We are a start-up that watches airfields and ports from the air, and our first users are waiting for aircraft. We need a camera-carrying hexacopter with landing gear that one crew can pack, fly and repair in the field.

1. Build 60 a year. The first ones must reach users soon, and details will change after their first flights.
2. Besides its own cameras, carry a 1.4 kg payload on our standard mount: four M4 threads on a 40 mm square, facing down.
3. Without that payload, hover for 0.4 hours on one charge, drawing about 1,000 W. Our chargers serve 22.2 V packs.
4. Weigh no more than 12 kg without payload.
5. With payload, full thrust must be at least 1.6 times the weight, for gusts.
6. Span no more than 1,900 mm over the turning blades. With the arms off, the rest must fit a van bay of 700 x 700 x 600 mm.
7. Arms come off and go on by hand, without tools and without loose wiring to connect. A damaged arm is replaced on site.
8. In level flight the main camera looks from straight down to 25° above the horizon, and 150° to either side of the nose. It keeps the horizon level and in view when the aircraft leans 25°. The pilot has a separate forward view.
9. Land at 1.5 m/s on hard ground, fully loaded, without lasting bends. Keep 140 mm under the main camera, however it points.
10. Fly in light rain.
11. An electrical fault in one rotor's circuit must not stop the others.
12. The battery is changed without tools.

The maker machines, cuts, forms, casts, welds, moulds and prints metals and plastics, and assembles circuit boards. Its suppliers cover heat treatment, forgings, rubber, textiles, motors and electronics. Nobody there laminates carbon.

**Design reasoning**

## What the aircraft must lift

I set a mass budget of 9.0 kg. Aluminium and nylon pieces bring my estimate to 10.5 kg without payload, so I size everything for that, and for 11.9 kg (117 N) loaded.

Each rotor gives 34 N at 5,400 rpm: 6 x 34 = 204 N, or 1.75 times the loaded weight. I take 35 N upward at each motor as the structural load.

## Choices that set the layout

| Choice | Taken | Rejected, and why |
|---|---|---|
| Propeller | 508 mm, on a 600 mm radius, 92 mm between tips | 457 mm: about 11% more hover power. 610 mm with the same gap: 2,014 mm span |
| Arms | Plug in, with a hand collar | Folding: a field-replaceable arm would still need a separable joint beside its hinge |
| Body | One hollow shell with metal ribs inside | Two formed halves: a seam to seal round six arm stubs |
| Legs | Two fixed hoops | Retracting: a clear view, but a stuck leg lands the aircraft on its camera |

The span is 1,200 + 508 = 1,708 mm. The gimbal hangs 77 mm ahead of the centre and the payload mount lies 55 mm behind it, so they partly balance. The mount's front standoffs are 114 mm from the pan axis, outside the 93 mm swept by the pan arm and its lead.

## A soft shell with a stiff skeleton

Nylon at about 2 GPa is too soft to hold the arms steady. A trussed 2 mm aluminium rib therefore runs from the floor out through each stub into its socket. Four M4 pillars join the battery deck, floor and belly plate.

At the joint an arm sees 35 N x 0.31 m = 10.9 N·m. Where the 30 x 1 mm tube leaves its cuff, the moment is 8.9 N·m on a section modulus of 639 mm³, or 14 MPa. Stiffness governs, not strength. I estimate 0.04 mm per newton at the rotor and an arm frequency near 37 Hz, both still to be tested. Hover is at about 64 Hz, so the rotors pass through that resonance as they spin up.

A carbon tube could be bought and would save about 30 g an arm. I keep aluminium because screw tips and a cross pin bear on its thin wall.

## An arm that connects itself

A 38.94 mm spigot enters a 39 mm socket and carries the bending. A key sets the motor upright before the floating electrical plugs meet. An M52 x 1 collar then draws the faces together, with a greased O-ring as its brake. Another O-ring keeps out water.

## Legs that spring

The legs and skids are 12 x 2.5 mm tube with a section modulus of 150 mm³. In 7075-T6, at about 500 MPa, that bears 75 N·m. The skid is 165 mm outside the outer clamp, so a leg yields near 455 N, and four together at about 16 times the loaded weight. 6061-T6 would yield near nine. At 455 N a skid sees 455 N x 0.113 m = 51 N·m beside its tee; with a 1 mm wall it would bear 44 N·m and bend before the leg. Each hoop is bent soft to a 60 mm radius, then heat treated.

## Torque at every axis

| Axis | Needs | Has |
|---|---|---|
| Rotors | 0.37 N·m hover at 10.5 kg, 0.74 full | 0.7 rated, 1.0 peak; direct drive, two 6 x 15 x 5 bearings |
| Pan | About 0.05 N·m at a 30° lean: 0.1 N·m of offset weight x sin 30° | 0.12 rated |
| Roll | 0.006 N·m for a 3 mm camera offset | 0.12 rated |
| Tilt | Under 0.01 N·m: the camera's centre up to 3 mm off the axis, and the cradle below it | 0.10 rated |

Full thrust slightly exceeds the rotor motors' continuous rating, so it is for short bursts. Gimbal motors drive directly through their own bearings. Four dampers of 1.5 N/mm under about 0.65 kg give 15 Hz, a quarter of the rotor speed in hover.

## Pieces and how they are made

Moulds are kept to the shell, the lid, and the cuffs and pods, of which 720 are needed a year. The rest can change with a new cutting file, machine program or drilling jig.

| Pieces | Material | Process and what it asks |
|---|---|---|
| Body shell | PA6 | Rotational moulding; openings routed afterwards |
| Lid | ASA | Vacuum forming; sloping scoops |
| Cuffs, pods | PA6-GF30 | Injection moulding; 0.6° draft, tube seats bored in a jig |
| Floor, deck, supports, wall ribs, lid ring, plug carriers | Phenolic laminate | Routing; flat shapes |
| Arm ribs, motor plates, pod floors | 6061-T6 | Laser cutting |
| Sockets, spigots, collars | 6061-T6 | Turning from tube; fits cut in one set-up |
| Arm tubes | 6061-T6 | Sawing, jig drilling |
| Leg clamps | 6061-T6 | Milling |
| Belly plate | 7075-T6 | Laser cutting, jig drilling |
| Legs, skids | 7075-T6 | Tube bending; sawing |
| Gimbal plate, arms, cradle | 5052-H32 | Laser cutting; at most one bend |
| Tees, end caps | PA12 | Powder printing |
| Sleeves | Foam | Turning from extruded tube |
| Gasket, pads, bungs | Foam, rubber | Laser cutting |
| Power hub | FR4 | Heavy-copper circuit board |

Motors, propellers, speed controllers, avionics, cameras, battery, hinge, latch, dampers and fasteners are bought.

## Power and wiring

The pack holds 22.2 V x 26 Ah = 577 Wh. It feeds a round hub through a 150 A anti-spark plug. An arm draws about 22 A at full thrust and is to have its own 40 A hub fuse; the fuses aren't in the model yet, and the board must find room for them. The trunk has no fuse, so a branch fault leaves the other five arms live, provided that its fuse clears before the pack's protection board trips. If the board were first, all six rotors would stop in flight, so the pack is ordered with a board that trips later than a 40 A fuse clears; their curves are still to be compared. The battery plug is the only hard isolation.

Power and signal leads run inside the arm tubes. A foam bung holds the power leads clear of the cross pin and stops rain running to the plug. Slack in the pod lets its floor come down with the speed controller.

## Building and servicing it

1. Bond the sockets and ribs into the shell, then lay in the floor.
2. Bolt on the belly plate; clamp on the hoops and skids.
3. Fit the hub, avionics, wiring and deck supports.
4. Build each arm on the bench and plug it in.
5. Hang the gimbal; fit the deck, battery and lid, then the propellers.

For a battery change, the crew releases the lid latch, the plug and two straps. A cord holds the lid open at 110°.

## Check against the brief

| Need | Verdict |
|---|---|
| 1. 60 a year, early changes | Met for cut, machined and printed pieces; moulded pieces need tool changes. How soon the first aircraft can go out isn't shown: the moulds' lead times are still to be had |
| 2. 1.4 kg on the M4 mount | Mount provided; loaded flight to be tested |
| 3. 0.4 h, about 1,000 W, 22.2 V | Voltage met. At 10.5 kg each rotor lifts 17.2 N and needs 418 W x (17.2/34)^1.5 = 150 W at the shaft. At 86% efficiency the six draw about 1,050 W, and the electronics up to 60 W. 80% of the pack is 0.8 x 26 x 22.2 = 462 Wh, or 25 minutes against 24: too close to call met on an estimated mass and efficiency, so the aircraft must be weighed and timed in hover before release; power about a tenth over. A 22 Ah pack would give 21 minutes, so this one holds 26 Ah at the same weight and size, in denser and dearer cells. At 10C they give 260 A, and the rotors take 6 x 22 = 132 A. Can you accept 1,110 W? |
| 4. 12 kg | Met on the 10.5 kg estimate; to be weighed |
| 5. 1.6 times weight | 1.75 by calculation; thrust to be tested |
| 6. Span and van bay | Met: 1,708 mm of 1,900; 578 x 625 x 536 mm without arms, in 700 x 700 x 600 |
| 7. Arms by hand | Met: one collar, self-mating plugs |
| 8. Camera | Travel met: 90° down, 30° up for 25°, 171° each way for 150°, 41° roll for a 25° lean; separate nose camera. The legs and aerials cross the side view, the arms and rotors the upward view, and a tall payload the rear view. A clear view therefore stays open: the blocked angles must be mapped and put to you |
| 9. Landing, clearance | About 165 mm clear at full roll, against 140: met. A loaded landing at 1.5 m/s brings ½ x 11.9 x 1.5² = 13 J, and the sinking weight 2 J more. I estimate that legs with a 1 mm wall would store about 10 J before they yield. By second moments, the 2.5 mm wall stores 10 J x 900/527 = 17 J: enough by calculation for a level touchdown, to be tested; one skid or one end first is still to be worked out. It also puts up to 1.7 times the load on clamps, tees and belly plate: all still to be checked |
| 10. Light rain | To be tested. The pods are open and drain, so controller sockets are greased and plug backs potted; the pan and roll motors are not sealed, and need a cover or sealed replacements before they meet rain |
| 11. One circuit's fault | Fuses are to separate the circuits, once they are on the hub; their timing against the pack's protection board, and flight on five rotors, to be tested. Speed controllers stop if their CAN messages cease, so the flight controller must also keep a short in one arm's pair from silencing the rest: not yet specified |
| 12. Battery without tools | Met: latch, plug and hook-and-loop straps all open by hand |

The weak spots are the arm resonance below hover speed, the mass above budget, the power above 1,000 W, a flight time with a minute to spare, and clamps, tees and a belly plate not yet checked for such stiff legs.

That check, the weighing and timed hover, the missing hub fuses, the separation of the CAN pairs, and the comparison of the board's curve with the fuse's, hold up the release. The first aircraft could fly with a 22 Ah pack if 21 minutes will do for now.

design.py (build123d, millimetres) builds the pieces and their assembly, and ends with product, the parts list, where each made piece names the folder of its shop programs. Its other words: bodies: what moves as one, the first standing still; joins: how the copies of a body hold; joints: a tree, each at 0 in the pose drawn; stops: copies that meet at the end of a range; followers: pushed along until they touch; cables: drawn only; order: each copy with the way it comes from, and how far; show: about six seconds of the product at work; slings: cloth or cord fast to two bodies; yearly: how many are made in a year; spec: the ratings, loads, sizes and flows of such a product; drives: what moves each axis; tools: tool points with their payload; balances: it walks, flies, swims or balances. Part 1 of 4:

FILE: design.py
"""Shell-body surveillance hexacopter: six plug-in arms, hinged lid, skids and a three-axis camera. +x is the nose."""

import functools
import math

from build123d import *


# Layout
ROTOR_R = 600
ARM_ANGLES = (30, 90, 150, 210, 270, 330)
BLADE_ANGLES = (129, 0, 67, 125, 171, 56)
ARM_Z = 422  # axis of the stubs
DIHEDRAL, KINK = 3.8, 30  # the tubes rise toward the pods, from a point within the cuff
GLUE, RING_GLUE = 0.1, 0.15  # glue lines on machined and on formed faces
RIB_GLUE = 0.6  # an elastic bead, which takes up the scatter and the swelling of the shell's raw inside
LAMINATE = 2  # inner plates
DRAFT = 0.6  # in the moulded cuffs and pods
M2_5_CLEAR, M3_CLEAR, M4_CLEAR = 2.9, 3.4, 4.5

# Body shell
BODY_R, BODY_SIDE_R, BODY_CORNER_R = 166, 63, 6
RIM_Z, BELLY_Z = 467, 341
WALL = 2.2
OPENING_R = 122
RIM_NOTCH_R, RIM_NOTCH_W, RIM_NOTCH_CORNER = 124, 24, 1.5  # they locate the wall ribs
STUB_ROOT, STUB_ROOT_D, STUB_NECK, STUB_END, STUB_D = 130, 61, 255, 285, 47
STUB_BLEND = 22
STUB_BORE, STUB_BORE_DEPTH = 43.5, 50
PAYLOAD_AT, PAYLOAD_HOLE = (14, -66), 16.2
VENT_AT, VENT_HOLE = (-18, -72), 6.2
AERIALS, AERIAL_HOLE, AERIAL_D, AERIAL_L = [(24, 86), (-42, 82)], 6.5, 9.5, 100  # control, video; they hang under the belly
SMA_D, SMA_PITCH, SMA_L, SMA_HEAD, SMA_GRIP = 6.35, 25.4 / 36, 13, 4, 5  # SMA bulkhead, 1/4-36

# Lid, hinge and latch
LID_Z, LID_SPHERE_R, LID_HEIGHT, LID_R = 468, 191, 68, 145
LID_WALL, CATCH_WALL = 2.6, 2.7
SCOOP_Y, SCOOP_DEPTH, SCOOP_DRAFT, SCOOP_FILLET, SCOOP_EDGE = 48, 31, 15, 8, 4
HINGE_X, HINGE_L, HINGE_LEAF, HINGE_T, HINGE_KNUCKLE, HINGE_PIN = -150, 40, 20, 1.2, 4, 2
LID_NOTCH_W, LID_NOTCH_BACK, LID_NOTCH_R = HINGE_L + 5, 139.5, 2
HINGE_FIXED_HOLE, HINGE_MOVING_HOLE = (10, 14), (17, 10)  # from the pin, from the middle
HINGE_GROOVE_D, HINGE_CLIP_D, HINGE_CLIP_T, HINGE_PIN_TIP = 1.5, 4, 0.4, 1.6  # DIN 6799 1.5
LID_RING_R, LID_RING_T, LID_RING_SLOPE, LID_RING_FLAT = 116, 3, 49, 136.5
NUT_TRAP_L, NUT_TRAP_W, NUT_TRAP_DEPTH = 8.5, 5.2, 1  # they hold the hinge's nuts by their flats, clear of the dome
SHELF_Y, SHELF_W, SHELF_ROOT_W = 70, 44, 130  # part of the lid's ring: it carries the satellite puck face up
LID_OPEN = 110  # it then leans on its stay, well short of the propellers
STAY_D, STAY_HOLE, STAY_KNOT, STAY_ON_DECK, STAY_ON_LID = 2, 2.5, 6, (62, 56), (46, 108)
STAY_SLACK = [(-98, 56), (-87, 78)]  # how the cord lies while the lid is shut
GASKET_R, GASKET_W, GASKET_T = 124.5, 5, 5.5  # extra-soft closed-cell foam: 12 kPa, or 48 N, when squeezed to the hinge's 4
SEALING_WASHER = (6, 2.7, 0.5)  # under each nut whose screw comes in from the weather
LATCH_ELEVATION, LATCH_SEAT_DEPTH, LATCH_PIVOT, LATCH_STUDS = 28, 0.9, 8, (-4.5, -12.5)
LATCH_T, LATCH_W, LATCH_TAIL, LATCH_PIVOT_Z = 0.8, 9.4, 23, 5
LATCH_BASE_L, LATCH_NOSE_R = 20, 3.8
LATCH_STOP_H = LATCH_PIVOT_Z + LATCH_NOSE_R - LATCH_T  # the shut lever's web rests on the base's upturned tail
STUD_L = 7.5
BAIL_PIVOT, BAIL_WIRE, BAIL_W = (-4, 3.6), 1.8, 15
CATCH_ELEVATION, CATCH_SEAT_DEPTH, CATCH_HOOK = 43.5, 0.3, -9
CATCH_HOLES, CATCH_SET = [(14, -4.25), (14, 4.25)], 1  # its slots set the gasket's squeeze

# Inner structure
FLOOR_R, FLOOR_T = 106, 3
FLOOR_Z = BELLY_Z + WALL
FLOOR_TOP = FLOOR_Z + FLOOR_T
WALL_RIB_R, WALL_RIB_W, WALL_RIB_HEAD = RIM_NOTCH_R - GLUE - LAMINATE, 36, 52
ARM_RIB_T, ARM_RIB_FLANGE, ARM_RIB_WEB, ARM_RIB_TAB = 2, 6, 4, 8
ARM_RIB_FOOT, ARM_RIB_POST, ARM_RIB_OUT, ARM_RIB_THROAT, ARM_RIB_FORK, ARM_RIB_LAND, ARM_RIB_GAP = 88, 124, 144, 158, 228, 238, 24
RIB_SLOT = ARM_RIB_T + 2 * GLUE  # in the floor, the deck supports and the sockets
PILLAR_L, PILLAR_FLATS, PILLAR_TAP, PILLAR_ANGLES = 40, 7, 10, (45, 135, 225, 315)  # they bolt the deck to the belly plate
SUPPORT_Z, SUPPORT_R, SUPPORT_W, SUPPORT_SPAN = FLOOR_TOP + PILLAR_L, 98, 16, 132
SUPPORT_T = 4  # it bears the hand that plugs the battery in
DECK_R, DECK_T = 118, 3
DECK_Z = SUPPORT_Z + SUPPORT_T
DECK_TOP = DECK_Z + DECK_T
PRESS_NUT_HOLE, BROACH_SHANK, SHANK_BITE = 4.2, 1.5, 0.04  # for PEM nuts and standoffs, M3
PAD, BATTERY_PAD, BATTERY_PAD_X = (12, 24, 2), (16, 84, 2), (-68, 64)

# Electrics
VOLTS = 22.2
BATTERY, BATTERY_X = (206, 91, 66), -8
STRAP_X, STRAP_W, STRAP_T = (-42, 42), 20, 1.5
HUB_X, HUB_R, HUB_T, HUB_SPACER = -58, 37, 2, 10
HUB_PLUG_ANGLES, HUB_PIN_R = (38, 90, 142, 218, 270, 322), 21
HUB_HOLE_ANGLES, HUB_HOLE_R, HUB_HOLE_D = (64, 116, 244, 296), 32, 3.2
HUB_FEED, HUB_FEED_HOLE, HUB_PIN_HOLE = [(-28, 5), (-28, -5)], 5.2, 2.7  # battery leads: plus, minus
HUB_AUX, HUB_AUX_PITCH = [(9, 0), (2, 0), (-5, 0)], 6  # power module, video transmitter, payload
HUB_TOP = FLOOR_TOP + HUB_SPACER + HUB_T
XT60, XT60_PITCH, XT60_REACH = (15.5, 8.2, 8.5, 7), 7.2, 16.35  # AMASS XT60; a plug is width, height, grip and tongue
XT30, MR60, SIGNAL_PLUG = (10.2, 5.2, 5, 5), (19.5, 8.2, 8.5, 7), (8, 4.5, 3, 4)  # AMASS XT30 and MR60, JST GH
MAIN_PLUG, MAIN_PITCH, MAIN_LEAD_D = (30, 14, 24, 12), 14, 6.5  # two 8 mm poles on 8 AWG leads
MAIN_SOCKET_Y, MAIN_SOCKET_L, MAIN_SOCKET_PROUD, MAIN_FLANGE, MAIN_SCREW_X = 80, 26, 12, (48, 2.5), 20  # it stands upright beside the pack
CONTROLLER, CONTROLLER_AT = (58, 39, 17), (25, 0)
CONTROLLER_PORTS = {
    "buzzer": (-22, 13), "switch": (-11, 13), "arm 2": (0, 13), "video": (11, 13), "arm 1": (22, 13), "arm 3": (-22, 0), "puck": (-11, 0), "receiver": (22, 0),
    "arm 4": (-22, -13), "payload": (-11, -13), "arm 5": (0, -13), "module": (11, -13), "arm 6": (22, -13)}
VIDEO, VIDEO_AT, VIDEO_PORTS, VIDEO_SUPPLY, VIDEO_COAX = (68, 48, 21), (28, 50), {"controller": (12, 12), "payload": (24, 12)}, (0, 14), (-28, 18)
POWER_MODULE, POWER_MODULE_AT, MODULE_PORT, MODULE_SUPPLY = (40, 28, 10), (50, -42), (4, 7), (-12, 7)
RECEIVER, RECEIVER_AT, RECEIVER_PORT, RECEIVER_COAX = (18, 40, 8), (80, 0), (0, 0), (0, 14)
PAYLOAD_HEAD, PAYLOAD_PORTS = 5, {"controller": (-5.3, 0), "video": (5.3, 0)}  # either side of its supply
COAX_D, COAX_PLUG = 1.8, (4, 3)  # RG178, MMCX
GNSS_D, GNSS_H, GNSS_Y = 50, 12, 90
SWITCH_AT, SWITCH_HOLE, SWITCH_L = (-18, 76), 7.2, 14
BUZZER_AT, BUZZER_HOLE, BUZZER_L = (-18, 57), 12.2, 12

# Arm coupling; z runs outward from the joint face
JOINT_R = 290
THREAD_D, THREAD_PITCH = 52, 1  # M52 x 1 6H/6g, greased
SOCKET_L, SOCKET_FLANGE, SOCKET_BORE, SOCKET_SLOT = 36, JOINT_R - STUB_END, 36, 12
SOCKET_D = STUB_BORE - 2 * GLUE
NOSE_D, NOSE_L, NOSE_PLAY, NOSE_GAP = 39, 17.5, 0.06, 0.5
NOSE_RELIEF_D, NOSE_RELIEF, NOSE_RAMP = 38, (-16, -6.5), 0.8  # it leaves a pilot too short to wedge
SPIGOT_FLANGE_D, SPIGOT_FLANGE, FLANGE_EDGE = 50.3, 2.5, 0.3
TAIL_D, TAIL_END, TAIL_BORE = 42, 28, 36
WAIST_D, WAIST = 38.5, (7, 19)  # holds the adhesive
SEAL_Z, SEAL_W, SEAL_ROOT, SEAL = -3.5, 1.4, 37.4, (37, 1)  # O-ring 37 x 1, greased
KEY_Z, KEY_D, KEY_L, KEY_PLAY, KEY_RUN_OUT = -8, 2, 6, 0.1, 0.5  # the key is in its slot before the plugs meet
CARRIER_SEAT, CARRIER_LIP, SOCKET_CARRIER_Z, SPIGOT_CARRIER_Z = 35, 33, -19.5, -14  # the faces of the two carriers
SOCKET_PIN_Z, SPIGOT_PIN_Z, PIN_SUNK = SOCKET_CARRIER_Z - 0.5, SPIGOT_CARRIER_Z + 0.5, 0.1  # pins that clock the carriers
ARM_PLUG, ARM_PLUG_NECK, ARM_PLUG_FLANGE = (21, 9, 12.5, 7), 23, (27, 13, 1.5)
ARM_PLUG_FLOAT, ARM_PLUG_BARB, ARM_PLUG_LEAD_IN = 0.3, 0.7, 0.7  # each half floats in its carrier
COLLAR_D, COLLAR_FROM, COLLAR_TO, COLLAR_LIP_D, COLLAR_EDGE = 59, -4.7, 5, 47.4, 1
COLLAR_RELIEF_D, COLLAR_RELIEF_Z, COLLAR_RING = 53, 0.2, (50, 1.5)  # O-ring 50 x 1.5: greased and squeezed a tenth, it brakes the collar on the spigot's flange
COUPLING_SCREW_ANGLES, STUB_SCREW_Z, CUFF_SCREW_Z = (45, 135, 225, 315), -26, 24
LEAD_IN = 0.5
LABEL_W, LABEL_ARC, LABEL_T = 15, 68, 0.2

# Arm, pod and motor
CUFF_CONE, CUFF_END, CUFF_TIP_D = 43, 57, 33
CUFF_SLEEVE_FROM, CUFF_GROOVE_TO, CUFF_GROOVE_LAND = 5.5, 47, 1.2
TUBE_D = 30
TUBE_WALL, TUBE_FROM, TUBE_L = 1, 8, 279  # both ends lie in their seats
TUBE_END = TUBE_FROM + TUBE_L
TUBE_PIN_HOLE = 2.6  # the tips of the cuff's screws clock the tube and keep it in
CROSS_PIN_D, CROSS_PIN_L, CROSS_PIN_WALL, CROSS_PIN_CORE = 3, 40, 0.6, 2.5  # it clocks the pod and keeps it on
BUNG_D, BUNG_T, BUNG_Z, BUNG_SIGNAL_X, POWER_LEAD_D, SIGNAL_LEAD_D = 30, 8, 258, 7, 3.4, 2  # squeezed into the tube behind the cross pin
BUNG_PITCH = 14  # the bung holds the two power leads clear of the cross pin
TUBE_SEAT_D, CORED_D = TUBE_D + 2 * GLUE, 26.6
TUBE_SEAT_POINT = TUBE_SEAT_D / 2 / math.tan(math.radians(118 / 2))
POD_Z, POD_R, POD_SIDE_R, POD_WIDEST, POD_H, POD_WALL, POD_MOUTH_R = 418, 53, 112, 14, 66, 1.8, 36.5
POD_SEAM_W, POD_SEAM_H = 0.8, 0.3
POD_NECK = [(249, 16.3, 16.3), (255, 17, 16.5), (261, 19.5, 17), (270, 28, 18)]  # along the tube, half width, half height
MOTOR_Z, MOTOR_PLATE_T, MOTOR_PLATE_R = 43, 2, 41
MOUTH_FLOOR = MOTOR_Z - MOTOR_PLATE_T - 0.5
MOTOR_SCREW_R, MOTOR_SCREW_ANGLES = 16, (45, 135, 225, 315)  # four M3 on a 32 circle
POD_FLOOR_R, POD_FLOOR_T = 49.5, 1
BOSS_D, BOSS_WEB, INSERT_D, INSERT_L, INSERT_HOLE = 7.5, 2, 4, 5, 14
BULKHEAD_X, BULKHEAD_T, BULKHEAD_Z, PIN_BOSS_D = -30, 3, 1.5, 6.5  # it rings the tube's end
CHEEK_R, CHEEK_ANGLE, CHEEK_T, KEEL_X, KEEL_T = 33.5, 30, 2, -21.5, 1.8  # they brace the bulkhead to the wall
STANDOFF_L, STANDOFF_STUD = MOTOR_Z - MOTOR_PLATE_T - POD_FLOOR_T, 6
ESC, ESC_X, ESC_SCREW_X = (48, 28, 11), 12, 17
ESC_SUPPLY, ESC_PHASES, ESC_PORT = (10, 0), (-8, 9.3), (-4, -9.3)
PHASE_LOOP_Z, PHASE_LOOPS = 34.5, [[(-7, 32), (15, 32), (22, 0)], [(-12, 35), (18, 35), (25, 0)], [(-18, 38), (21, 38), (28, 0)]]  # how the motor's leads lie in the shut pod
MOTOR_D, MOTOR_H = 69, 30
STATOR_D, STATOR_H, SLOTS, MAGNETS, SHAFT_D = 60, 10, 18, 16, 6
STATOR_Z, YOKE_R, TOOTH_W, MAGNET_W = 8, 18, 4, 7
COIL_ENDS = [(YOKE_R + 0.8, 6.2), (STATOR_D / 2 - 1.4, 8)]  # radius and width: a coil widens with its slots
CLIP_Z, CLIP_T, WASHER_T = 1.25, 0.7, 0.5
BEARING_D, BEARING_W, BEARING_Z = 15, 5, (2.5, 18.5)  # 696 ZZ
SPOKES, SPOKE_W = 6, 5.5
PROP_HUB_W, PROP_HUB_T, PROP_HUB_L, PROP_PILOT, PROP_SCREW_X = 17, 6, 72, 4, 7.5
BLADE = [  # radius; leading edge y, z; trailing edge y, z; thickness
    (32, 8, 3, -8, 3, 5),
    (40, 9.5, 3.5, -12, 0.5, 5),
    (48, 11.7, 5, -23.5, -5, 4.7),
    (56, 13.3, 6.2, -34.5, -9.7, 4.4),
    (63, 14, 7, -39.5, -11.5, 4.2),
    (70, 13.8, 7.3, -39.5, -10.6, 4),
    (100, 11.7, 7, -31.3, -5, 3.4),
    (130, 10, 6.1, -24.6, -1.8, 2.9),
    (160, 8.6, 5.3, -18.8, 0, 2.4),
    (190, 7.4, 4.7, -13.7, 1.2, 2),
    (218, 6.2, 4.1, -9.5, 1.9, 1.6),
    (243, 5, 3.5, -6, 2.2, 1.3),
    (254, 2.5, 3, -2.5, 2.5, 0.8),
]
BLADE_SPANS = (BLADE[:6], BLADE[5:12], BLADE[11:])  # root, blade and tip

# Landing gear
BELLY_PLATE_T = 3
BELLY_PLATE_Z = BELLY_Z - BELLY_PLATE_T
BELLY_FRONT = [(160, 46), (140, 46), (123, 62), (123, 130), (86, 130), (56, 104)]
BELLY_REAR = [(-56, 104), (-86, 130), (-123, 130)]
BELLY_CORNER_R, BELLY_ROOT_R = 7, 20
BELLY_WINDOWS = [((0, 71), (112, 50)), ((0, -71), (112, 50)), ((2, 0), (44, 60)), ((64, 0), (44, 60))]
MOUNT_X, MOUNT_PITCH, MOUNT_D, MOUNT_L = -55, 40, 7.1, 10  # four M4 for the payload, behind the gimbal's sweep
CLINCH_NUT = (3, 6.3, 1.5, PRESS_NUT_HOLE + SHANK_BITE, 0.9)  # PEM SP-M3
LEG_D, LEG_X, LEG_SPLAY = 12, 104, 21
LEG_WALL, LEG_STOP = 2.5, 8  # legs and skids are cut from one tube
LEG_BEND_R = 5 * LEG_D  # the tube is bent soft, without a mandrel, and then heat treated to T6
LEG_Z = BELLY_PLATE_Z - LEG_D / 2
CLAMP_Y, CLAMP_T, CLAMP_W, CLAMP_EAR, CLAMP_BACK, CLAMP_GAP, CLAMP_SCREW_X = (82, 120), 10, 34, 8, 6, 0.3, 12.5
CLAMP_BORE_D, CLAMP_SEAT = 6.5, 1  # counterbores, to just below the axis of the leg
SKID_Y, SKID_L = 290, 572
SLEEVE_BORE = LEG_D - 1
SLEEVE_D, SLEEVE_L, SLEEVE_GROOVES, SLEEVE_PITCH, SLEEVE_GROOVE_W, SLEEVE_GROOVE_DEPTH = 38, 108, 5, 15, 3, 1
SKID_Z = SLEEVE_D / 2
LEG_SLANT = (LEG_Z - SKID_Z) / math.cos(math.radians(LEG_SPLAY))
LEG_KNEE = SKID_Y - LEG_SLANT * math.sin(math.radians(LEG_SPLAY))
TEE_D, TEE_L, TEE_H, TEE_SLIT, TEE_LUG_D, TEE_LUG_T, TEE_SCREW = 17, 30, 25, 2, 8, 7, (11, 11)
CAP_D, CAP_T = 35, 3
CAP_STEM = 14
TIE_AT, TIE_W, TIE_T = 93, 3.6, 1.2

# Cameras and gimbal
NOSE_CAMERA, NOSE_CAMERA_X, NOSE_CAMERA_SCREW_Y = (16, 84, 30), 151, 30
GIMBAL_X, TILT_Z, HARNESS_D, HARNESS_BOW, HARNESS_Z = 77, 224, 11, (86, -133), 314
PAYLOAD_SOCKET_L = 13
DAMPER_D, DAMPER_NECK, DAMPER_WALL, DAMPER_H, DAMPER_PLATE, DAMPER_TAP = 18, 12, 1.2, 22, 1, 5  # 15 Hz under the gimbal, a quarter of the rotors' speed
DAMPERS = [(x, y) for x in (-44, 44) for y in (-36, 36)]
GIMBAL_PLATE, GIMBAL_CONTROLLER, GIMBAL_CONTROLLER_X, GIMBAL_PAD_Y = (104, 88, 2), (56, 50, 9), -12, 19
GIMBAL_WINDOW_X, GIMBAL_WINDOW_Y = 40, 33
GIMBAL_PLATE_Z = BELLY_PLATE_Z - DAMPER_H - GIMBAL_PLATE[2]
GIMBAL_MOTOR_D, GIMBAL_MOTOR_H, GIMBAL_BORE = 42, 20, 8
GIMBAL_CASE_R, GIMBAL_OUTPUT_R, GIMBAL_SCREW_ANGLES = 14, 10, (45, 135, 225, 315)
GIMBAL_CASE_H, GIMBAL_TAP = 10, 5
TILT_MOTOR_D, TILT_MOTOR_L, TILT_MOTOR_Y = 38, 36, -26
TILT_HUB_D, TILT_HUB_L, TILT_HUB_R = 17, 5.5, 5.5
BRACKET_T, BRACKET_W, BRACKET_R, CRADLE_T, CRADLE_W, CRADLE_R = 3, 38, 4, 2, 30, 2
ROLL_X = -57  # face of the roll motor
PAN_DROP = GIMBAL_PLATE_Z - GIMBAL_MOTOR_H - TILT_Z
LEAD_HOLE, PAN_LEAD_Z, ROLL_LEAD_X = 8, 50, -36
PAN_STOP_R, PAN_STOP_L, PAN_LIMIT = 27, 16, 171  # a pin on the pan arm meets one on the plate
ROLL_STOP_R, ROLL_STOP_L, ROLL_TAIL, ROLL_LIMIT = 28, 25, 21, 41  # the roll arm's edge meets a pin on the pan arm
CAMERA, CAMERA_AT, CAMERA_SCREW_Y, LENS_D, LENS_L = (54, 52, 46), (-3, 18), 12, 36, 14  # it balances the tilt motor about the roll axis
CAMERA_SET = 3  # slots in the cradle trim that balance either way
SENSOR = (24, 12, 4)  # the gimbal's attitude sensor, under the cradle

UP = (Align.CENTER, Align.CENTER, Align.MIN)
DOWN = (Align.CENTER, Align.CENTER, Align.MAX)
FLIP = Rot(180, 0, 0)


def polar(radius, angle):
    return radius * math.cos(math.radians(angle)), radius * math.sin(math.radians(angle))


def drafted(radius, length):
    """What a radius grows to over a length of draft."""
    return radius + length * math.tan(math.radians(DRAFT))


def seat(centre_r, centre_z, radius, elevation):
    """A place on the nose side of a round surface: z points out of it, x up its slope."""
    c, s = polar(1, elevation)
    return Location(Plane((centre_r + radius * c, 0, centre_z + radius * s), x_dir=(-s, 0, c), z_dir=(c, 0, s)))


def radial(radius, angle, z):
    """A place on a cylinder about Z, with z pointing out of it."""
    return Rot(0, 0, angle) * Pos(radius, 0, z) * Rot(0, 90, 0)


COUPLING = Location(Plane((JOINT_R, 0, 0), x_dir=(0, 0, 1), z_dir=(1, 0, 0)))  # on an arm; x is up
TUBE_AXIS = Pos(0, 0, KINK) * Rot(0, DIHEDRAL, 0) * Pos(0, 0, -KINK)  # on a coupling
POD = Pos(ROTOR_R, 0, POD_Z - ARM_Z)  # on an arm
POD_TUBE = POD.inverse() * COUPLING * TUBE_AXIS
LATCH_SEAT = seat(BODY_R - BODY_SIDE_R, 0, BODY_SIDE_R - LATCH_SEAT_DEPTH, LATCH_ELEVATION)
CATCH_SEAT = seat(0, LID_HEIGHT - LID_SPHERE_R, LID_SPHERE_R - CATCH_SEAT_DEPTH, CATCH_ELEVATION)
LATCH = Pos(0, 0, ARM_Z) * LATCH_SEAT * Pos(LATCH_PIVOT, 0, 0)
CATCH = Pos(0, 0, LID_Z) * CATCH_SEAT * Pos(CATCH_HOOK, 0, 0)
BAIL_SPAN = (LATCH.inverse() * CATCH * Pos(BAIL_WIRE / 2, 0, BAIL_PIVOT[1])).position - Vector(BAIL_PIVOT[0], 0, BAIL_PIVOT[1])
CUFF_HOLES = [radial(STUB_D / 2, angle, CUFF_SCREW_Z) for angle in COUPLING_SCREW_ANGLES]
STUB_HOLES = [radial(STUB_D / 2, angle, STUB_SCREW_Z) for angle in COUPLING_SCREW_ANGLES]
CROSS_PIN = Pos(BULKHEAD_X, 0, BULKHEAD_Z - 0.3) * FLIP  # on a pod; it goes in from below, and the pod's floor then covers it
KEY_HOLE, SOCKET_PIN_HOLE, SPIGOT_PIN_HOLE = radial(SOCKET_D / 2, 0, KEY_Z), radial(SOCKET_D / 2, 180, SOCKET_PIN_Z), radial(NOSE_RELIEF_D / 2, 180, SPIGOT_PIN_Z)
CUFF_SEAT, CUFF_CORE = TUBE_AXIS * Pos(0, 0, TUBE_FROM), Pos(0.45, 0, CUFF_SLEEVE_FROM - 1)
POD_SEAT, POD_CORE = POD_TUBE * Pos(0, 0, TUBE_END) * FLIP, Pos(8 - POD_R, 0, 19) * Rot(0, -90, 0)
TUBE_CROSS_PIN = (POD_TUBE * Pos(0, 0, TUBE_FROM)).inverse() * CROSS_PIN
HUB_HOLES = [polar(HUB_HOLE_R, angle) for angle in HUB_HOLE_ANGLES]
HUB_PINS = [tuple(Vector(polar(HUB_PIN_R, angle)) + polar(side * XT60_PITCH / 2, angle + 90))[:2] for angle in HUB_PLUG_ANGLES for side in (1, -1)]  # minus, plus
HUB_POSTS = [(HUB_X + x, y) for x, y in HUB_HOLES]
BELLY_BOLTS = [polar(SUPPORT_R, angle) for angle in PILLAR_ANGLES]
WALL_RIB_ANGLES = [angle - 30 for angle in ARM_ANGLES]
FITTING_HOLES = [(PAYLOAD_AT, PAYLOAD_HOLE), (VENT_AT, VENT_HOLE), (SWITCH_AT, SWITCH_HOLE), (BUZZER_AT, BUZZER_HOLE), *[(at, AERIAL_HOLE) for at in AERIALS]]
BELLY_HOLES = [*[(at, M4_CLEAR) for at in BELLY_BOLTS], *FITTING_HOLES]
FLOOR_HOLES = [*BELLY_HOLES, *[(at, PRESS_NUT_HOLE) for at in HUB_POSTS]]
HINGE_HOLES, LID_RING_HOLES = ([(HINGE_X + x, -y), (HINGE_X + x, y)] for x, y in (HINGE_FIXED_HOLE, HINGE_MOVING_HOLE))
LID_RING_Z = RIM_Z + HINGE_KNUCKLE
LID_RING_OUT = math.sqrt((LID_SPHERE_R - LID_WALL - RING_GLUE) ** 2 - (LID_RING_Z + LEAD_IN - LID_Z - LID_HEIGHT + LID_SPHERE_R) ** 2)
CONE_FOOT = BODY_R - BODY_SIDE_R + BODY_SIDE_R * math.sqrt(2) - (ARM_Z - BELLY_Z)  # where the 45 degree cone meets the belly
CLAMPS = [(x, side * y) for side in (-1, 1) for x in (-LEG_X, LEG_X) for y in CLAMP_Y]
CLAMP_HOLES = [(x + side * CLAMP_SCREW_X, y) for x, y in CLAMPS for side in (1, -1)]
DAMPER_HOLES = [(GIMBAL_X + x, y) for x, y in DAMPERS]
MOUNT_HOLES = [(MOUNT_X + u * MOUNT_PITCH / 2, v * MOUNT_PITCH / 2) for u in (-1, 1) for v in (-1, 1)]


def cone_r(z):
    """How far a rib may reach toward the shell's cone at height z."""
    return CONE_FOOT + z - BELLY_Z - (WALL + RIB_GLUE) * math.sqrt(2)


def stub_half(r):
    """How far a rib may reach from a stub's axis at radius r."""
    return (STUB_D + (STUB_ROOT_D - STUB_D) * (STUB_NECK - r) / (STUB_NECK - STUB_ROOT)) / 2 - WALL - RIB_GLUE


# Body and lid


@functools.cache
def body_form(wall=0.0, reach=STUB_END):
    """The outside of the shell, or the room within a wall; the origin lies on the stubs' plane."""
    top, bottom, side_r, centre = RIM_Z - ARM_Z - wall, BELLY_Z - ARM_Z + wall, BODY_SIDE_R - wall, BODY_R - BODY_SIDE_R
    crest = math.degrees(math.asin(top / side_r))
    side = [Vector(centre, 0) + polar(side_r, angle) for angle in (crest, 30, 15, 0, -15, -30, -45)]
    shoulder, foot = side[0], Vector(side[-1].X - side[-1].Y + bottom, bottom)
    with BuildPart() as stub:
        with BuildSketch(Plane.XZ):
            Polygon((STUB_ROOT, 0), (STUB_ROOT, wall - STUB_ROOT_D / 2), (STUB_NECK, wall - STUB_D / 2), (reach, wall - STUB_D / 2), (reach, 0), align=None)
        revolve(axis=Axis.X)
    with BuildPart() as form:
        with BuildSketch(Plane.XZ) as profile:
            with BuildLine():
                Spline(*side, tangents=[polar(1, crest - 90), polar(1, -135)])
                Polyline(side[-1], foot, (0, bottom), (0, top), shoulder)
            make_face()
            fillet([profile.vertices().sort_by_distance(corner)[0] for corner in (shoulder, foot)], BODY_CORNER_R - wall)
        revolve(axis=Axis.Z)
        with Locations(*[Rot(0, 0, angle) for angle in ARM_ANGLES]):
            add(stub.part)
        fillet(form.edges().filter_by(GeomType.BSPLINE).filter_by(lambda edge: abs(edge.center().Y) > STUB_ROOT_D / 2), STUB_BLEND + wall)
        with Locations(LATCH_SEAT * Pos(0, 0, -wall)):
            Box(40, 50, 5, align=UP, mode=Mode.SUBTRACT)
    return form.part


def make_body_shell():
    with BuildPart() as shell:
        add(body_form())
        add(body_form(WALL, STUB_END + WALL), mode=Mode.SUBTRACT)
        with Locations((0, 0, RIM_Z - ARM_Z)):
            Cylinder(OPENING_R, 3 * WALL, mode=Mode.SUBTRACT)
            with Locations(*HINGE_HOLES):
                Cylinder(M2_5_CLEAR / 2, 3 * WALL, mode=Mode.SUBTRACT)
        with BuildSketch(Plane.XY.offset(RIM_Z - ARM_Z)):
            with PolarLocations(RIM_NOTCH_R, len(WALL_RIB_ANGLES), WALL_RIB_ANGLES[0]):
                RectangleRounded(RIM_NOTCH_W / 4, RIM_NOTCH_W, RIM_NOTCH_CORNER, align=(Align.MAX, Align.CENTER))
        extrude(amount=1.5 * WALL, both=True, mode=Mode.SUBTRACT)
        with Locations(*[Rot(0, 0, angle) * COUPLING for angle in ARM_ANGLES]):
            with Locations((0, 0, -SOCKET_FLANGE)):
                Cylinder(STUB_BORE / 2, STUB_BORE_DEPTH, align=DOWN, mode=Mode.SUBTRACT)
            with Locations(*STUB_HOLES):
                Cylinder(M2_5_CLEAR / 2, 3 * WALL, mode=Mode.SUBTRACT)
        with Locations(*[LATCH_SEAT * Pos(LATCH_PIVOT + x, 0, 0) for x in LATCH_STUDS]):
            Cylinder(M2_5_CLEAR / 2, 3 * WALL, mode=Mode.SUBTRACT)
        for at, d in BELLY_HOLES:
            with Locations((*at, BELLY_Z - ARM_Z)):
                Cylinder(d / 2, 3 * WALL, mode=Mode.SUBTRACT)
    return shell.part


def lid_form(wall=0.0, below=0.0):
    """The outside of the lid, or the room within a wall: a cap of a sphere with a scoop on each side of its ridge."""
    floor, foot = LID_HEIGHT - SCOOP_DEPTH - wall, SCOOP_Y - wall * math.tan(math.radians(45 - SCOOP_DRAFT / 2))
    lean = LID_HEIGHT * math.tan(math.radians(SCOOP_DRAFT))
    with BuildPart() as form:
        with Locations((0, 0, LID_HEIGHT - LID_SPHERE_R)):
            Sphere(LID_SPHERE_R - wall, rotation=(0, 0, 180))
        split(bisect_by=Plane.XY.offset(-below))
        with BuildSketch(Plane.YZ) as scoops:
            Polygon((foot, floor), (BODY_R, floor), (BODY_R, floor + LID_HEIGHT), (foot - lean, floor + LID_HEIGHT), align=None)
            fillet(scoops.vertices().sort_by_distance((foot, floor, 0))[0], SCOOP_FILLET + wall)
            mirror(about=Plane.YZ)
        extrude(amount=BODY_R, both=True, mode=Mode.SUBTRACT)
        fillet(form.faces().filter_by(GeomType.SPHERE).edges().filter_by(lambda edge: edge.center().Z > floor - 1 and abs(edge.center().Y) > SCOOP_Y / 2), SCOOP_EDGE - wall)
        with Locations(CATCH_SEAT * Pos(0, 0, -CATCH_WALL if wall else 0)):
            Box(30, 30, 5, align=UP, mode=Mode.SUBTRACT)
    return form.part


def make_lid():
    with BuildPart() as lid:
        add(lid_form())
        add(lid_form(LID_WALL, 2), mode=Mode.SUBTRACT)
        Cylinder(LID_R, 3 * LID_HEIGHT, rotation=(0, 0, 180), mode=Mode.INTERSECT)
        with BuildSketch() as notch:  # clears the hinge, and leaves the ring's bond unbroken
            Rectangle(BODY_R, LID_NOTCH_W, align=(Align.MAX, Align.CENTER))
            Circle(LID_NOTCH_BACK, mode=Mode.SUBTRACT)
            fillet(notch.vertices(), LID_NOTCH_R)
        extrude(amount=LID_HEIGHT / 2, mode=Mode.SUBTRACT)
        with Locations(*[CATCH_SEAT * Pos(CATCH_HOOK + x, y, 0) for x, y in CATCH_HOLES]):
            Cylinder(M2_5_CLEAR / 2, 4 * LID_WALL, mode=Mode.SUBTRACT)
    return lid.part


def make_lid_ring():
    with BuildPart() as ring:
        with BuildSketch(mode=Mode.PRIVATE) as opening:
            Circle(LID_RING_R)
            with Locations((0, SHELF_Y)):
                Polygon((-SHELF_W / 2, 0), (SHELF_W / 2, 0), (SHELF_ROOT_W / 2, LID_RING_R - SHELF_Y), (-SHELF_ROOT_W / 2, LID_RING_R - SHELF_Y), align=None, mode=Mode.SUBTRACT)
            fillet(opening.vertices().filter_by(lambda v: v.Y > SHELF_Y / 2), 6)
        with BuildSketch():
            Circle(LID_RING_OUT)
            add(opening.sketch, mode=Mode.SUBTRACT)
            with Locations(STAY_ON_LID):
                Circle(STAY_HOLE / 2, mode=Mode.SUBTRACT)
            with Locations((LID_RING_FLAT, 0)):  # clears the catch's seat
                Rectangle(10, LID_RING_R, align=(Align.MIN, Align.CENTER), mode=Mode.SUBTRACT)
            with Locations(*LID_RING_HOLES):
                Circle(M2_5_CLEAR / 2, mode=Mode.SUBTRACT)
        extrude(amount=LID_RING_T)
        with BuildSketch(Plane.XY.offset(LID_RING_T)):
            with Locations(*LID_RING_HOLES):
                SlotOverall(NUT_TRAP_L, NUT_TRAP_W, rotation=90)
        extrude(amount=-NUT_TRAP_DEPTH, mode=Mode.SUBTRACT)
        with BuildSketch(Plane.XZ):  # the edge lies against the dome
            Polygon((LID_RING_OUT, LEAD_IN), (LID_RING_OUT, LID_RING_T), (LID_RING_OUT - (LID_RING_T - LEAD_IN) / math.tan(math.radians(LID_RING_SLOPE)), LID_RING_T), align=None)
        revolve(axis=Axis.Z, mode=Mode.SUBTRACT)
    return ring.part


def make_lid_gasket():
    with BuildPart() as gasket:
        with BuildSketch():
            Circle(GASKET_R + GASKET_W)
            Circle(GASKET_R, mode=Mode.SUBTRACT)
        extrude(amount=GASKET_T)
    return gasket.part




def make_floor_plate():
    with BuildPart() as floor:
        with BuildSketch():
            Circle(FLOOR_R)
            for at, d in FLOOR_HOLES:
                with Locations(at):
                    Circle(d / 2, mode=Mode.SUBTRACT)
            with PolarLocations(FLOOR_R, len(ARM_ANGLES), ARM_ANGLES[0]):  # for the feet of the arm ribs
                SlotCenterToCenter(2 * (FLOOR_R - ARM_RIB_FOOT), RIB_SLOT, mode=Mode.SUBTRACT)
        extrude(amount=FLOOR_T)
    return floor.part


WALL_RIB_FOOT = BELLY_Z + WALL_RIB_R + LAMINATE - cone_r(BELLY_Z)
RIB_TOP = RIM_Z - WALL - RIB_GLUE


def make_wall_rib():
    """Its foot follows the cone, and its tab lies in a notch of the rim."""
    height, half, tab = RIB_TOP - WALL_RIB_FOOT, WALL_RIB_W / 2, RIM_NOTCH_W / 2 - RIM_NOTCH_CORNER
    rise, crown = math.hypot(WALL_RIB_R + LAMINATE, half) - WALL_RIB_R - LAMINATE, RIM_Z - LEAD_IN - WALL_RIB_FOOT
    side = [(half, rise), (half, height - 16), (WALL_RIB_HEAD / 2, height - 5), (WALL_RIB_HEAD / 2, height), (tab, height), (tab, crown)]
    with BuildPart() as rib:
        with BuildSketch() as outline:
            with BuildLine():
                Polyline(*side, *[(-x, y) for x, y in reversed(side)])
                ThreePointArc((-half, rise), (0, 0), (half, rise))
            make_face()
            fillet(outline.vertices().filter_by(lambda v: abs(v.Y - side[1][1]) < 1), 6)
            with Locations((0, height / 2)):
                with GridLocations(0, 32, 1, 3):
                    RectangleRounded(WALL_RIB_W - 12, 26, 3, mode=Mode.SUBTRACT)
        extrude(amount=LAMINATE)
    return rib.part


def make_arm_rib():
    """A truss from the floor and the rim out through the stub, whose fork is bonded in the stub's bore and the socket's slots. x is the radius, y the height above the stub's axis."""
    foot, shelf, top = FLOOR_Z + RIB_GLUE - ARM_Z, SUPPORT_Z - GLUE - ARM_Z, RIB_TOP - ARM_Z
    heel, tip, inset = cone_r(ARM_Z + foot), JOINT_R - SOCKET_L + SOCKET_SLOT - GLUE, ARM_RIB_FLANGE - ARM_RIB_WEB / 2
    prong = [(ARM_RIB_THROAT, stub_half(ARM_RIB_THROAT)), (ARM_RIB_LAND, SOCKET_D / 2), (tip, SOCKET_D / 2), (tip, ARM_RIB_GAP / 2), (ARM_RIB_FORK, ARM_RIB_GAP / 2)]
    tab = [(SUPPORT_R + way * ARM_RIB_TAB / 2, shelf + up) for way, up in ((1, 0), (1, LAMINATE), (-1, LAMINATE), (-1, 0))]
    stations = ARM_RIB_THROAT + inset, (ARM_RIB_THROAT + ARM_RIB_FORK) / 2, ARM_RIB_FORK - inset
    upper, lower = ([(r, way * (stub_half(r) - inset)) for r in stations] for way in (1, -1))
    head, step = (ARM_RIB_POST + inset, top - inset), (ARM_RIB_POST + inset, shelf - inset)
    knee, ankle = ((cone_r(ARM_Z + z) - inset * math.sqrt(2), z) for z in (shelf - inset, foot + inset))
    bays = [
        ((ARM_RIB_FOOT + inset, ankle[1]), ankle, step, (ARM_RIB_FOOT + inset, step[1])), (ankle, knee, step), (step, knee, head), (knee, lower[0], head), (lower[0], upper[0], head),
        (lower[0], lower[1], upper[0]), (lower[1], upper[2], upper[0]), (lower[1], lower[2], upper[2])]
    with BuildPart() as rib:
        with BuildSketch() as outline:
            Polygon(
                (ARM_RIB_FOOT, foot), (heel, foot), (ARM_RIB_OUT, foot + ARM_RIB_OUT - heel), *[(x, -y) for x, y in prong], *reversed(prong),
                (ARM_RIB_OUT, top), (ARM_RIB_POST, top), (ARM_RIB_POST, shelf), *tab, (ARM_RIB_FOOT, shelf), align=None)
            for (x, y), radius in ((prong[0], STUB_BLEND), (prong[-1], 8)):
                fillet([outline.vertices().sort_by_distance((x, way * y, 0))[0] for way in (-1, 1)], radius)
            fillet(outline.vertices().sort_by_distance((ARM_RIB_POST, shelf, 0))[0], 3)
        extrude(amount=ARM_RIB_T)
        for corners in bays:
            with BuildSketch() as window:
                Polygon(*corners, align=None)
                offset(amount=-ARM_RIB_WEB / 2)
                fillet(window.vertices(), 2)
            extrude(amount=ARM_RIB_T, mode=Mode.SUBTRACT)
    return rib.part


def make_deck_support():
    """Lies on two pillars and ties three arm ribs together; the battery's socket hangs between the ears of one."""
    gap, tip = MAIN_PLUG[0] / 2 + 0.3, MAIN_SOCKET_Y - 6
    with BuildPart() as support:
        with BuildSketch() as outline:
            with BuildLine():
                arc = CenterArc((0, 0), SUPPORT_R, 90 - SUPPORT_SPAN / 2, SUPPORT_SPAN)
            SlotArc(arc, SUPPORT_W)
            for side in (-1, 1):
                Polygon((side * gap, tip), (side * (MAIN_SCREW_X + 6), tip), polar(SUPPORT_R, 90 - side * 28), (side * gap, SUPPORT_R), align=None)
            fillet(outline.vertices().filter_by(lambda v: abs(v.X) < SUPPORT_R / 2), 1.5)
            with Locations(*BELLY_BOLTS[:2]):
                Circle(M4_CLEAR / 2, mode=Mode.SUBTRACT)
            with Locations((-MAIN_SCREW_X, MAIN_SOCKET_Y), (MAIN_SCREW_X, MAIN_SOCKET_Y)):
                Circle(PRESS_NUT_HOLE / 2, mode=Mode.SUBTRACT)
            with Locations(*[Rot(0, 0, angle) * Pos(SUPPORT_R, 0) for angle in ARM_ANGLES[:3]]):
                SlotCenterToCenter(ARM_RIB_TAB, RIB_SLOT, mode=Mode.SUBTRACT)
        extrude(amount=SUPPORT_T)
    return support.part


def make_deck():
    with BuildPart() as deck:
        with BuildSketch():
            Circle(DECK_R)
            with GridLocations(0, 20, 1, 4):  # air to the avionics
                SlotOverall(110, 11, mode=Mode.SUBTRACT)
            with Locations((-95, 0), (88, 0)):
                with GridLocations(11, 0, 3, 1):
                    SlotOverall(44, 5, rotation=90, mode=Mode.SUBTRACT)
            with GridLocations(90, 152, 2, 2):
                with GridLocations(11, 0, 3, 1):
                    SlotOverall(20, 5, rotation=90, mode=Mode.SUBTRACT)
            with Locations(*[(x, side * (BATTERY[1] + STRAP_T) / 2) for x in STRAP_X for side in (-1, 1)]):
                SlotOverall(STRAP_W + 6, 5, mode=Mode.SUBTRACT)
            with Locations(*BELLY_BOLTS):
                Circle(M4_CLEAR / 2, mode=Mode.SUBTRACT)
            with Locations((0, -MAIN_SOCKET_Y)):  # the deck lifts off over the battery's socket
                RectangleRounded(MAIN_FLANGE[0] + 3, MAIN_PLUG[1] + 3, 3, mode=Mode.SUBTRACT)
            with Locations(STAY_ON_DECK):
                Circle(STAY_HOLE / 2, mode=Mode.SUBTRACT)
        extrude(amount=DECK_T)
    return deck.part


def make_mounting_pad():
    with BuildPart() as pad:  # foam, adhesive on both faces
        with BuildSketch():
            RectangleRounded(*PAD[:2], 1)
        extrude(amount=PAD[2])
    return pad.part


def make_battery_pad():
    with BuildPart() as pad:  # rubber, adhesive underneath: the pack can't slide in its straps
        with BuildSketch():
            RectangleRounded(*BATTERY_PAD[:2], 3)
        extrude(amount=BATTERY_PAD[2])
    return pad.part


def make_power_hub():
    with BuildPart() as board:
        with BuildSketch():
            Circle(HUB_R)
            for places, d in ((HUB_HOLES, HUB_HOLE_D), (HUB_FEED, HUB_FEED_HOLE), (HUB_PINS, HUB_PIN_HOLE)):
                with Locations(*places):
                    Circle(d / 2, mode=Mode.SUBTRACT)
        extrude(amount=HUB_T)
    return board.part


# Arms


def make_socket():
    shoulder, lip = -NOSE_L - NOSE_GAP, SOCKET_CARRIER_Z - LAMINATE
    with BuildPart() as socket:
        with BuildSketch(Plane.XZ) as profile:
            Polygon(
                (SOCKET_BORE / 2, -SOCKET_L), (SOCKET_D / 2, -SOCKET_L), (SOCKET_D / 2, -SOCKET_FLANGE), (THREAD_D / 2, -SOCKET_FLANGE), (THREAD_D / 2, 0), (NOSE_D / 2, 0), (NOSE_D / 2, shoulder),
                (CARRIER_SEAT / 2, shoulder), (CARRIER_SEAT / 2, lip), (CARRIER_LIP / 2, lip), (CARRIER_LIP / 2, lip - LAMINATE), (SOCKET_BORE / 2, lip - LAMINATE), align=None)
            chamfer([profile.vertices().sort_by_distance((d / 2, z, 0))[0] for d, z in ((SOCKET_D, -SOCKET_L), (THREAD_D, 0), (NOSE_D, 0))], LEAD_IN)
        revolve(axis=Axis.Z)
        with Locations((0, 0, -SOCKET_L)):  # the arm rib sets the key upright
            Box(THREAD_D, RIB_SLOT, SOCKET_SLOT, align=UP, mode=Mode.SUBTRACT)
        with Locations(*[radial(SOCKET_D / 2, angle, STUB_SCREW_Z) for angle in COUPLING_SCREW_ANGLES]):
            Cylinder(2.5 / 2, 10, mode=Mode.SUBTRACT)
        with Locations(KEY_HOLE, SOCKET_PIN_HOLE):
            Cylinder(KEY_D / 2, 2 * KEY_L, mode=Mode.SUBTRACT)
    return socket.part


def make_spigot():
    nose, lip = NOSE_D - NOSE_PLAY, SPIGOT_CARRIER_Z + LAMINATE
    with BuildPart() as spigot:
        with BuildSketch(Plane.XZ) as profile:
            Polygon(
                (CARRIER_SEAT / 2, -NOSE_L), (nose / 2, -NOSE_L), (nose / 2, NOSE_RELIEF[0]), (NOSE_RELIEF_D / 2, NOSE_RELIEF[0]), (NOSE_RELIEF_D / 2, NOSE_RELIEF[1]), (nose / 2, NOSE_RELIEF[1] + NOSE_RAMP),
                (nose / 2, 0), (SPIGOT_FLANGE_D / 2, 0), (SPIGOT_FLANGE_D / 2, SPIGOT_FLANGE), (TAIL_D / 2, SPIGOT_FLANGE), (TAIL_D / 2, TAIL_END),
                (TAIL_BORE / 2, TAIL_END), (TAIL_BORE / 2, 0), (CARRIER_LIP / 2, 0), (CARRIER_LIP / 2, lip), (CARRIER_SEAT / 2, lip), align=None)
            chamfer([profile.vertices().sort_by_distance((d / 2, z, 0))[0] for d, z in ((nose, -NOSE_L), (TAIL_D, TAIL_END))], LEAD_IN)
            chamfer(profile.vertices().sort_by_distance((SPIGOT_FLANGE_D / 2, SPIGOT_FLANGE, 0))[0], FLANGE_EDGE)
            with Locations((SEAL_ROOT / 2, SEAL_Z)):
                Rectangle(3, SEAL_W, align=(Align.MIN, Align.CENTER), mode=Mode.SUBTRACT)
            with Locations((WAIST_D / 2, WAIST[0])):
                Rectangle(3, WAIST[1] - WAIST[0], align=Align.MIN, mode=Mode.SUBTRACT)
        revolve(axis=Axis.Z)
        with BuildSketch(Plane.YZ):  # the key's slot, open at the nose
            with Locations((0, -NOSE_L)):
                SlotCenterToCenter(2 * (NOSE_L + KEY_Z + KEY_RUN_OUT), KEY_D + KEY_PLAY, rotation=90)
        extrude(amount=NOSE_D, mode=Mode.SUBTRACT)
        with Locations(*[radial(TAIL_D / 2, angle, CUFF_SCREW_Z) for angle in COUPLING_SCREW_ANGLES]):
            Cylinder(2.5 / 2, 10, mode=Mode.SUBTRACT)
        with Locations(SPIGOT_PIN_HOLE):
            Cylinder(KEY_D / 2, 2 * KEY_L, mode=Mode.SUBTRACT)
    return spigot.part


def make_collar():
    with BuildPart() as collar:  # the rim is knurled
        with BuildSketch(Plane.XZ) as profile:
            Polygon(
                (THREAD_D / 2, COLLAR_FROM), (COLLAR_D / 2, COLLAR_FROM), (COLLAR_D / 2, COLLAR_TO), (COLLAR_LIP_D / 2, COLLAR_TO), (COLLAR_LIP_D / 2, SPIGOT_FLANGE),
                (COLLAR_RELIEF_D / 2, SPIGOT_FLANGE), (COLLAR_RELIEF_D / 2, COLLAR_RELIEF_Z), (THREAD_D / 2, COLLAR_RELIEF_Z), align=None)
            chamfer(profile.vertices().group_by(Axis.X)[-1], COLLAR_EDGE)
        revolve(axis=Axis.Z)
    return collar.part


def make_plug_carrier():
    """x is up: the wide notch passes the key, and the narrow one sits on the carrier's pin."""
    radius = CARRIER_SEAT / 2 - GLUE
    with BuildPart() as carrier:
        with BuildSketch():
            Circle(radius)
            RectangleRounded(ARM_PLUG[1] + 2 * ARM_PLUG_FLOAT, ARM_PLUG_NECK + 2 * ARM_PLUG_FLOAT, 2, mode=Mode.SUBTRACT)
            for side, seat_d, width in ((1, SOCKET_D, KEY_D + 1), (-1, NOSE_RELIEF_D, KEY_D + KEY_PLAY)):
                with Locations((side * radius, 0)):
                    SlotCenterToCenter(2 * (radius - seat_d / 2 + PIN_SUNK + KEY_L), width, mode=Mode.SUBTRACT)
        extrude(amount=LAMINATE)
    return carrier.part


def tube_seat():
    """Bored with a core drill; the tube's end stops on z = 0, where the drill's point begins."""
    with BuildPart() as room:
        with BuildSketch(Plane.XZ):
            Polygon((0, -TUBE_SEAT_POINT), (TUBE_SEAT_D / 2, 0), (TUBE_SEAT_D / 2, CUFF_END), (0, CUFF_END), align=None)
        revolve(axis=Axis.Z)
    return room.part


def cored_hole(length):
    """The moulded hole that the core drill opens; it widens toward +z."""
    with BuildPart() as hole:
        Cone(CORED_D / 2, drafted(CORED_D / 2, length), length, align=UP)
    return hole.part

def cuff_room(start=0.0):
    """Takes the spigot's tail, round a sleeve for the tube."""
    def outer(z):
        return drafted(TAIL_D / 2 + GLUE / 2, TAIL_END - z), z

    def inner(z):
        return drafted(TAIL_BORE / 2 - GLUE, z - TAIL_END), z

    with BuildPart() as room:
        with BuildSketch(Plane.XZ):
            groove, nose = inner(CUFF_GROOVE_TO), inner(CUFF_SLEEVE_FROM)[0] - LEAD_IN
            Polygon((0, start), outer(start), outer(CUFF_CONE - 1), (groove[0] + CUFF_GROOVE_LAND, groove[1]), groove, inner(CUFF_SLEEVE_FROM + LEAD_IN), (nose, CUFF_SLEEVE_FROM), (0, CUFF_SLEEVE_FROM), align=None)
        revolve(axis=Axis.Z)
    return room.part


def make_cuff(drilled=True):
    with BuildPart() as cuff:
        with BuildSketch(Plane.XZ):
            Polygon((0, SPIGOT_FLANGE), (STUB_D / 2, SPIGOT_FLANGE), (STUB_D / 2, CUFF_CONE), (0, CUFF_CONE), align=None)
        revolve(axis=Axis.Z)
        with BuildSketch(Plane.XY.offset(CUFF_CONE)):
            Circle(STUB_D / 2)
        with BuildSketch(Plane(TUBE_AXIS).offset(CUFF_END)):
            Circle(CUFF_TIP_D / 2)
        loft()
        add(cuff_room(), mode=Mode.SUBTRACT)
        with Locations(CUFF_CORE):
            add(cored_hole(CUFF_END), mode=Mode.SUBTRACT)
        if drilled:
            with Locations(CUFF_SEAT):
                add(tube_seat(), mode=Mode.SUBTRACT)
            with Locations(*CUFF_HOLES):
                Cylinder(M2_5_CLEAR / 2, STUB_D / 2, mode=Mode.SUBTRACT)
    return cuff.part


def make_arm_tube():
    with BuildPart() as tube:
        with BuildSketch():
            Circle(TUBE_D / 2)
            Circle(TUBE_D / 2 - TUBE_WALL, mode=Mode.SUBTRACT)
        extrude(amount=TUBE_L)
        with Locations(*[CUFF_SEAT.inverse() * place for place in CUFF_HOLES]):
            Cylinder(TUBE_PIN_HOLE / 2, STUB_D / 2, mode=Mode.SUBTRACT)
        with Locations(TUBE_CROSS_PIN):
            Hole(CROSS_PIN_D / 2)
    return tube.part


def make_tube_bung():
    """Keeps the rain that enters the open pod from running down to the arm's plug; x is up."""
    with BuildPart() as bung:
        with BuildSketch():
            Circle(BUNG_D / 2)
            with GridLocations(0, BUNG_PITCH, 1, 2):
                Circle(POWER_LEAD_D / 2, mode=Mode.SUBTRACT)
            with Locations((BUNG_SIGNAL_X, 0)):
                Circle(SIGNAL_LEAD_D / 2, mode=Mode.SUBTRACT)
        extrude(amount=BUNG_T)
    return bung.part


def pod_side(z, wall=0.0):
    return POD_R - POD_SIDE_R + math.sqrt((POD_SIDE_R - wall) ** 2 - (z - POD_WIDEST) ** 2), z


def pod_form(wall=0.0):
    with BuildPart() as form:
        with BuildSketch(Plane.XZ) as profile:
            with BuildLine():
                foot, brow = pod_side(0, wall), pod_side(POD_H - wall, wall)
                ThreePointArc(foot, pod_side(POD_WIDEST, wall), brow)
                Polyline(brow, (0, POD_H - wall), (0, 0), foot)
            make_face()
            if not wall:
                fillet(profile.vertices().sort_by_distance((*brow, 0))[0], 2)
        revolve(axis=Axis.Z)
    return form.part


def pod_room():
    """Within the wall, and nowhere wider than the open underside."""
    radius = pod_side(0, POD_WALL)[0]
    with BuildPart() as room:
        Cone(radius, drafted(radius, -POD_H), POD_H, align=UP)
        add(pod_form(POD_WALL), mode=Mode.INTERSECT)
    return room.part


def pod_mouth(above=1.0):
    """The room that the motor is let into."""
    with BuildPart() as mouth:
        with Locations((0, 0, MOUTH_FLOOR)):
            Cone(drafted(POD_MOUTH_R, MOUTH_FLOOR - POD_H), drafted(POD_MOUTH_R, above), POD_H + above - MOUTH_FLOOR, align=UP)
    return mouth.part


def make_pod(drilled=True):
    """The neck holds the tube where it enters, and the bulkhead at its end; the keel bears on it above and below all the way."""
    with BuildPart() as ribs:
        with BuildSketch(Plane.XY.offset(MOTOR_Z)):
            with PolarLocations(MOTOR_PLATE_R, 4, MOTOR_SCREW_ANGLES[0]):
                Circle(BOSS_D / 2)
                Rectangle(2 * BOSS_D, BOSS_WEB, align=(Align.MIN, Align.CENTER))
        extrude(amount=POD_H - MOTOR_Z, taper=-DRAFT)
        with BuildSketch(Plane.XY.offset(BULKHEAD_Z)):
            with PolarLocations(CHEEK_R, 2, 180 - CHEEK_ANGLE, 2 * CHEEK_ANGLE, endpoint=True):
                Rectangle(POD_R - CHEEK_R, CHEEK_T, align=(Align.MIN, Align.CENTER))
            with Locations((KEEL_X, 0)):
                Rectangle(POD_R + KEEL_X, KEEL_T, align=(Align.MAX, Align.CENTER))
        extrude(amount=POD_H - BULKHEAD_Z, taper=-DRAFT)
        with BuildSketch(Plane.XY.offset(BULKHEAD_Z)):
            with Locations((BULKHEAD_X, 0)):
                Rectangle(BULKHEAD_T, 2 * polar(CHEEK_R, CHEEK_ANGLE)[1] + CHEEK_T / 2)
                Circle(PIN_BOSS_D / 2)
        extrude(amount=MOUTH_FLOOR - BULKHEAD_Z, taper=-DRAFT)
        add(pod_form(POD_WALL / 2), mode=Mode.INTERSECT)
    with BuildPart() as pod:
        for along, half_w, half_h in POD_NECK:
            with BuildSketch(Plane(POD_TUBE).offset(along)):
                Ellipse(half_h, half_w)
        loft()
        add(pod_form())
        with BuildSketch(Plane.XZ):  # the seam on the outer side
            with BuildLine():
                foot, brow = pod_side(0, -POD_SEAM_H), pod_side(POD_H - POD_WALL, -POD_SEAM_H)
                ThreePointArc(foot, pod_side(POD_WIDEST, -POD_SEAM_H), brow)
                Polyline(brow, (POD_MOUTH_R, brow[1]), (POD_MOUTH_R, 0), foot)
            make_face()
        extrude(amount=POD_SEAM_W / 2, both=True)
        add(pod_room(), mode=Mode.SUBTRACT)
        add(ribs.part)
        add(pod_mouth(), mode=Mode.SUBTRACT)
        with Locations(POD_CORE):
            add(cored_hole(POD_R), mode=Mode.SUBTRACT)
        with Locations(*[(*polar(MOTOR_PLATE_R, angle), MOTOR_Z) for angle in MOTOR_SCREW_ANGLES]):
            Cylinder(INSERT_D / 2, INSERT_L + 1, align=UP, mode=Mode.SUBTRACT)
            Cone(INSERT_D / 2 - 0.2, INSERT_D / 2 - 0.6, INSERT_HOLE, align=UP, mode=Mode.SUBTRACT)
        if drilled:
            with Locations(POD_SEAT):
                add(tube_seat(), mode=Mode.SUBTRACT)
        with Locations(CROSS_PIN):
            Cylinder((CROSS_PIN_D if drilled else CROSS_PIN_CORE) / 2, CROSS_PIN_L, align=DOWN, mode=Mode.SUBTRACT)
    return pod.part


def make_motor_plate():
    with BuildPart() as plate:
        with BuildSketch() as outline:
            Circle(MOTOR_SCREW_R + 4)
            for angle in MOTOR_SCREW_ANGLES[:2]:
                SlotCenterToCenter(2 * MOTOR_PLATE_R, 10, rotation=angle)
            fillet([v for v in outline.vertices() if math.hypot(v.X, v.Y) < MOTOR_PLATE_R / 2 and abs(v.Y) > 1], 4)
            Circle(BEARING_D / 2, mode=Mode.SUBTRACT)
            with Locations(*[polar(radius, angle) for radius in (MOTOR_SCREW_R, MOTOR_PLATE_R) for angle in MOTOR_SCREW_ANGLES]):
                Circle(M3_CLEAR / 2, mode=Mode.SUBTRACT)
        extrude(amount=MOTOR_PLATE_T)
    return plate.part


def make_pod_floor():
    with BuildPart() as floor:  # the speed controller's heat sink
        with BuildSketch():
            Circle(POD_FLOOR_R)
            with Locations(*[polar(MOTOR_PLATE_R, angle) for angle in MOTOR_SCREW_ANGLES], (ESC_X - ESC_SCREW_X, 0), (ESC_X + ESC_SCREW_X, 0)):
                Circle(M3_CLEAR / 2, mode=Mode.SUBTRACT)
            with GridLocations(9, 60, 5, 2):  # air in, water out
                SlotOverall(22, 5, rotation=90, mode=Mode.SUBTRACT)
        extrude(amount=POD_FLOOR_T)
    return floor.part


# Landing gear


def make_belly_plate():
    half = BELLY_FRONT + BELLY_REAR
    with BuildPart() as plate:
        with BuildSketch() as outline:
            Polygon(*half, *[(x, -y) for x, y in reversed(half)], align=None)
            corners = {(x, side * y) for x, y in half for side in (-1, 1)}
            roots = {(x, side * y) for x, y in (BELLY_FRONT[2], BELLY_FRONT[-1], BELLY_REAR[0]) for side in (-1, 1)}
            for places, radius in ((roots, BELLY_ROOT_R), (corners - roots, BELLY_CORNER_R)):
                fillet([outline.vertices().sort_by_distance((*at, 0))[0] for at in places], radius)
            for at, size in BELLY_WINDOWS:
                with Locations(at):
                    RectangleRounded(*size, 10, mode=Mode.SUBTRACT)
            with Locations(*MOUNT_HOLES):
                Circle(MOUNT_D / 2, mode=Mode.SUBTRACT)
            with Locations(*BELLY_BOLTS):
                Circle(M4_CLEAR / 2, mode=Mode.SUBTRACT)
            with Locations(*CLAMP_HOLES):
                Circle(PRESS_NUT_HOLE / 2, mode=Mode.SUBTRACT)
            with Locations((NOSE_CAMERA_X, 0)):
                Circle(LEAD_HOLE / 2, mode=Mode.SUBTRACT)
                with GridLocations(0, 2 * NOSE_CAMERA_SCREW_Y, 1, 2):
                    Circle(M3_CLEAR / 2, mode=Mode.SUBTRACT)
        extrude(amount=BELLY_PLATE_T)
        with Locations(*[(*at, BELLY_PLATE_T) for at in DAMPER_HOLES]):
            CounterSinkHole(M3_CLEAR / 2, SINK_D / 2, counter_sink_angle=90)
    return plate.part
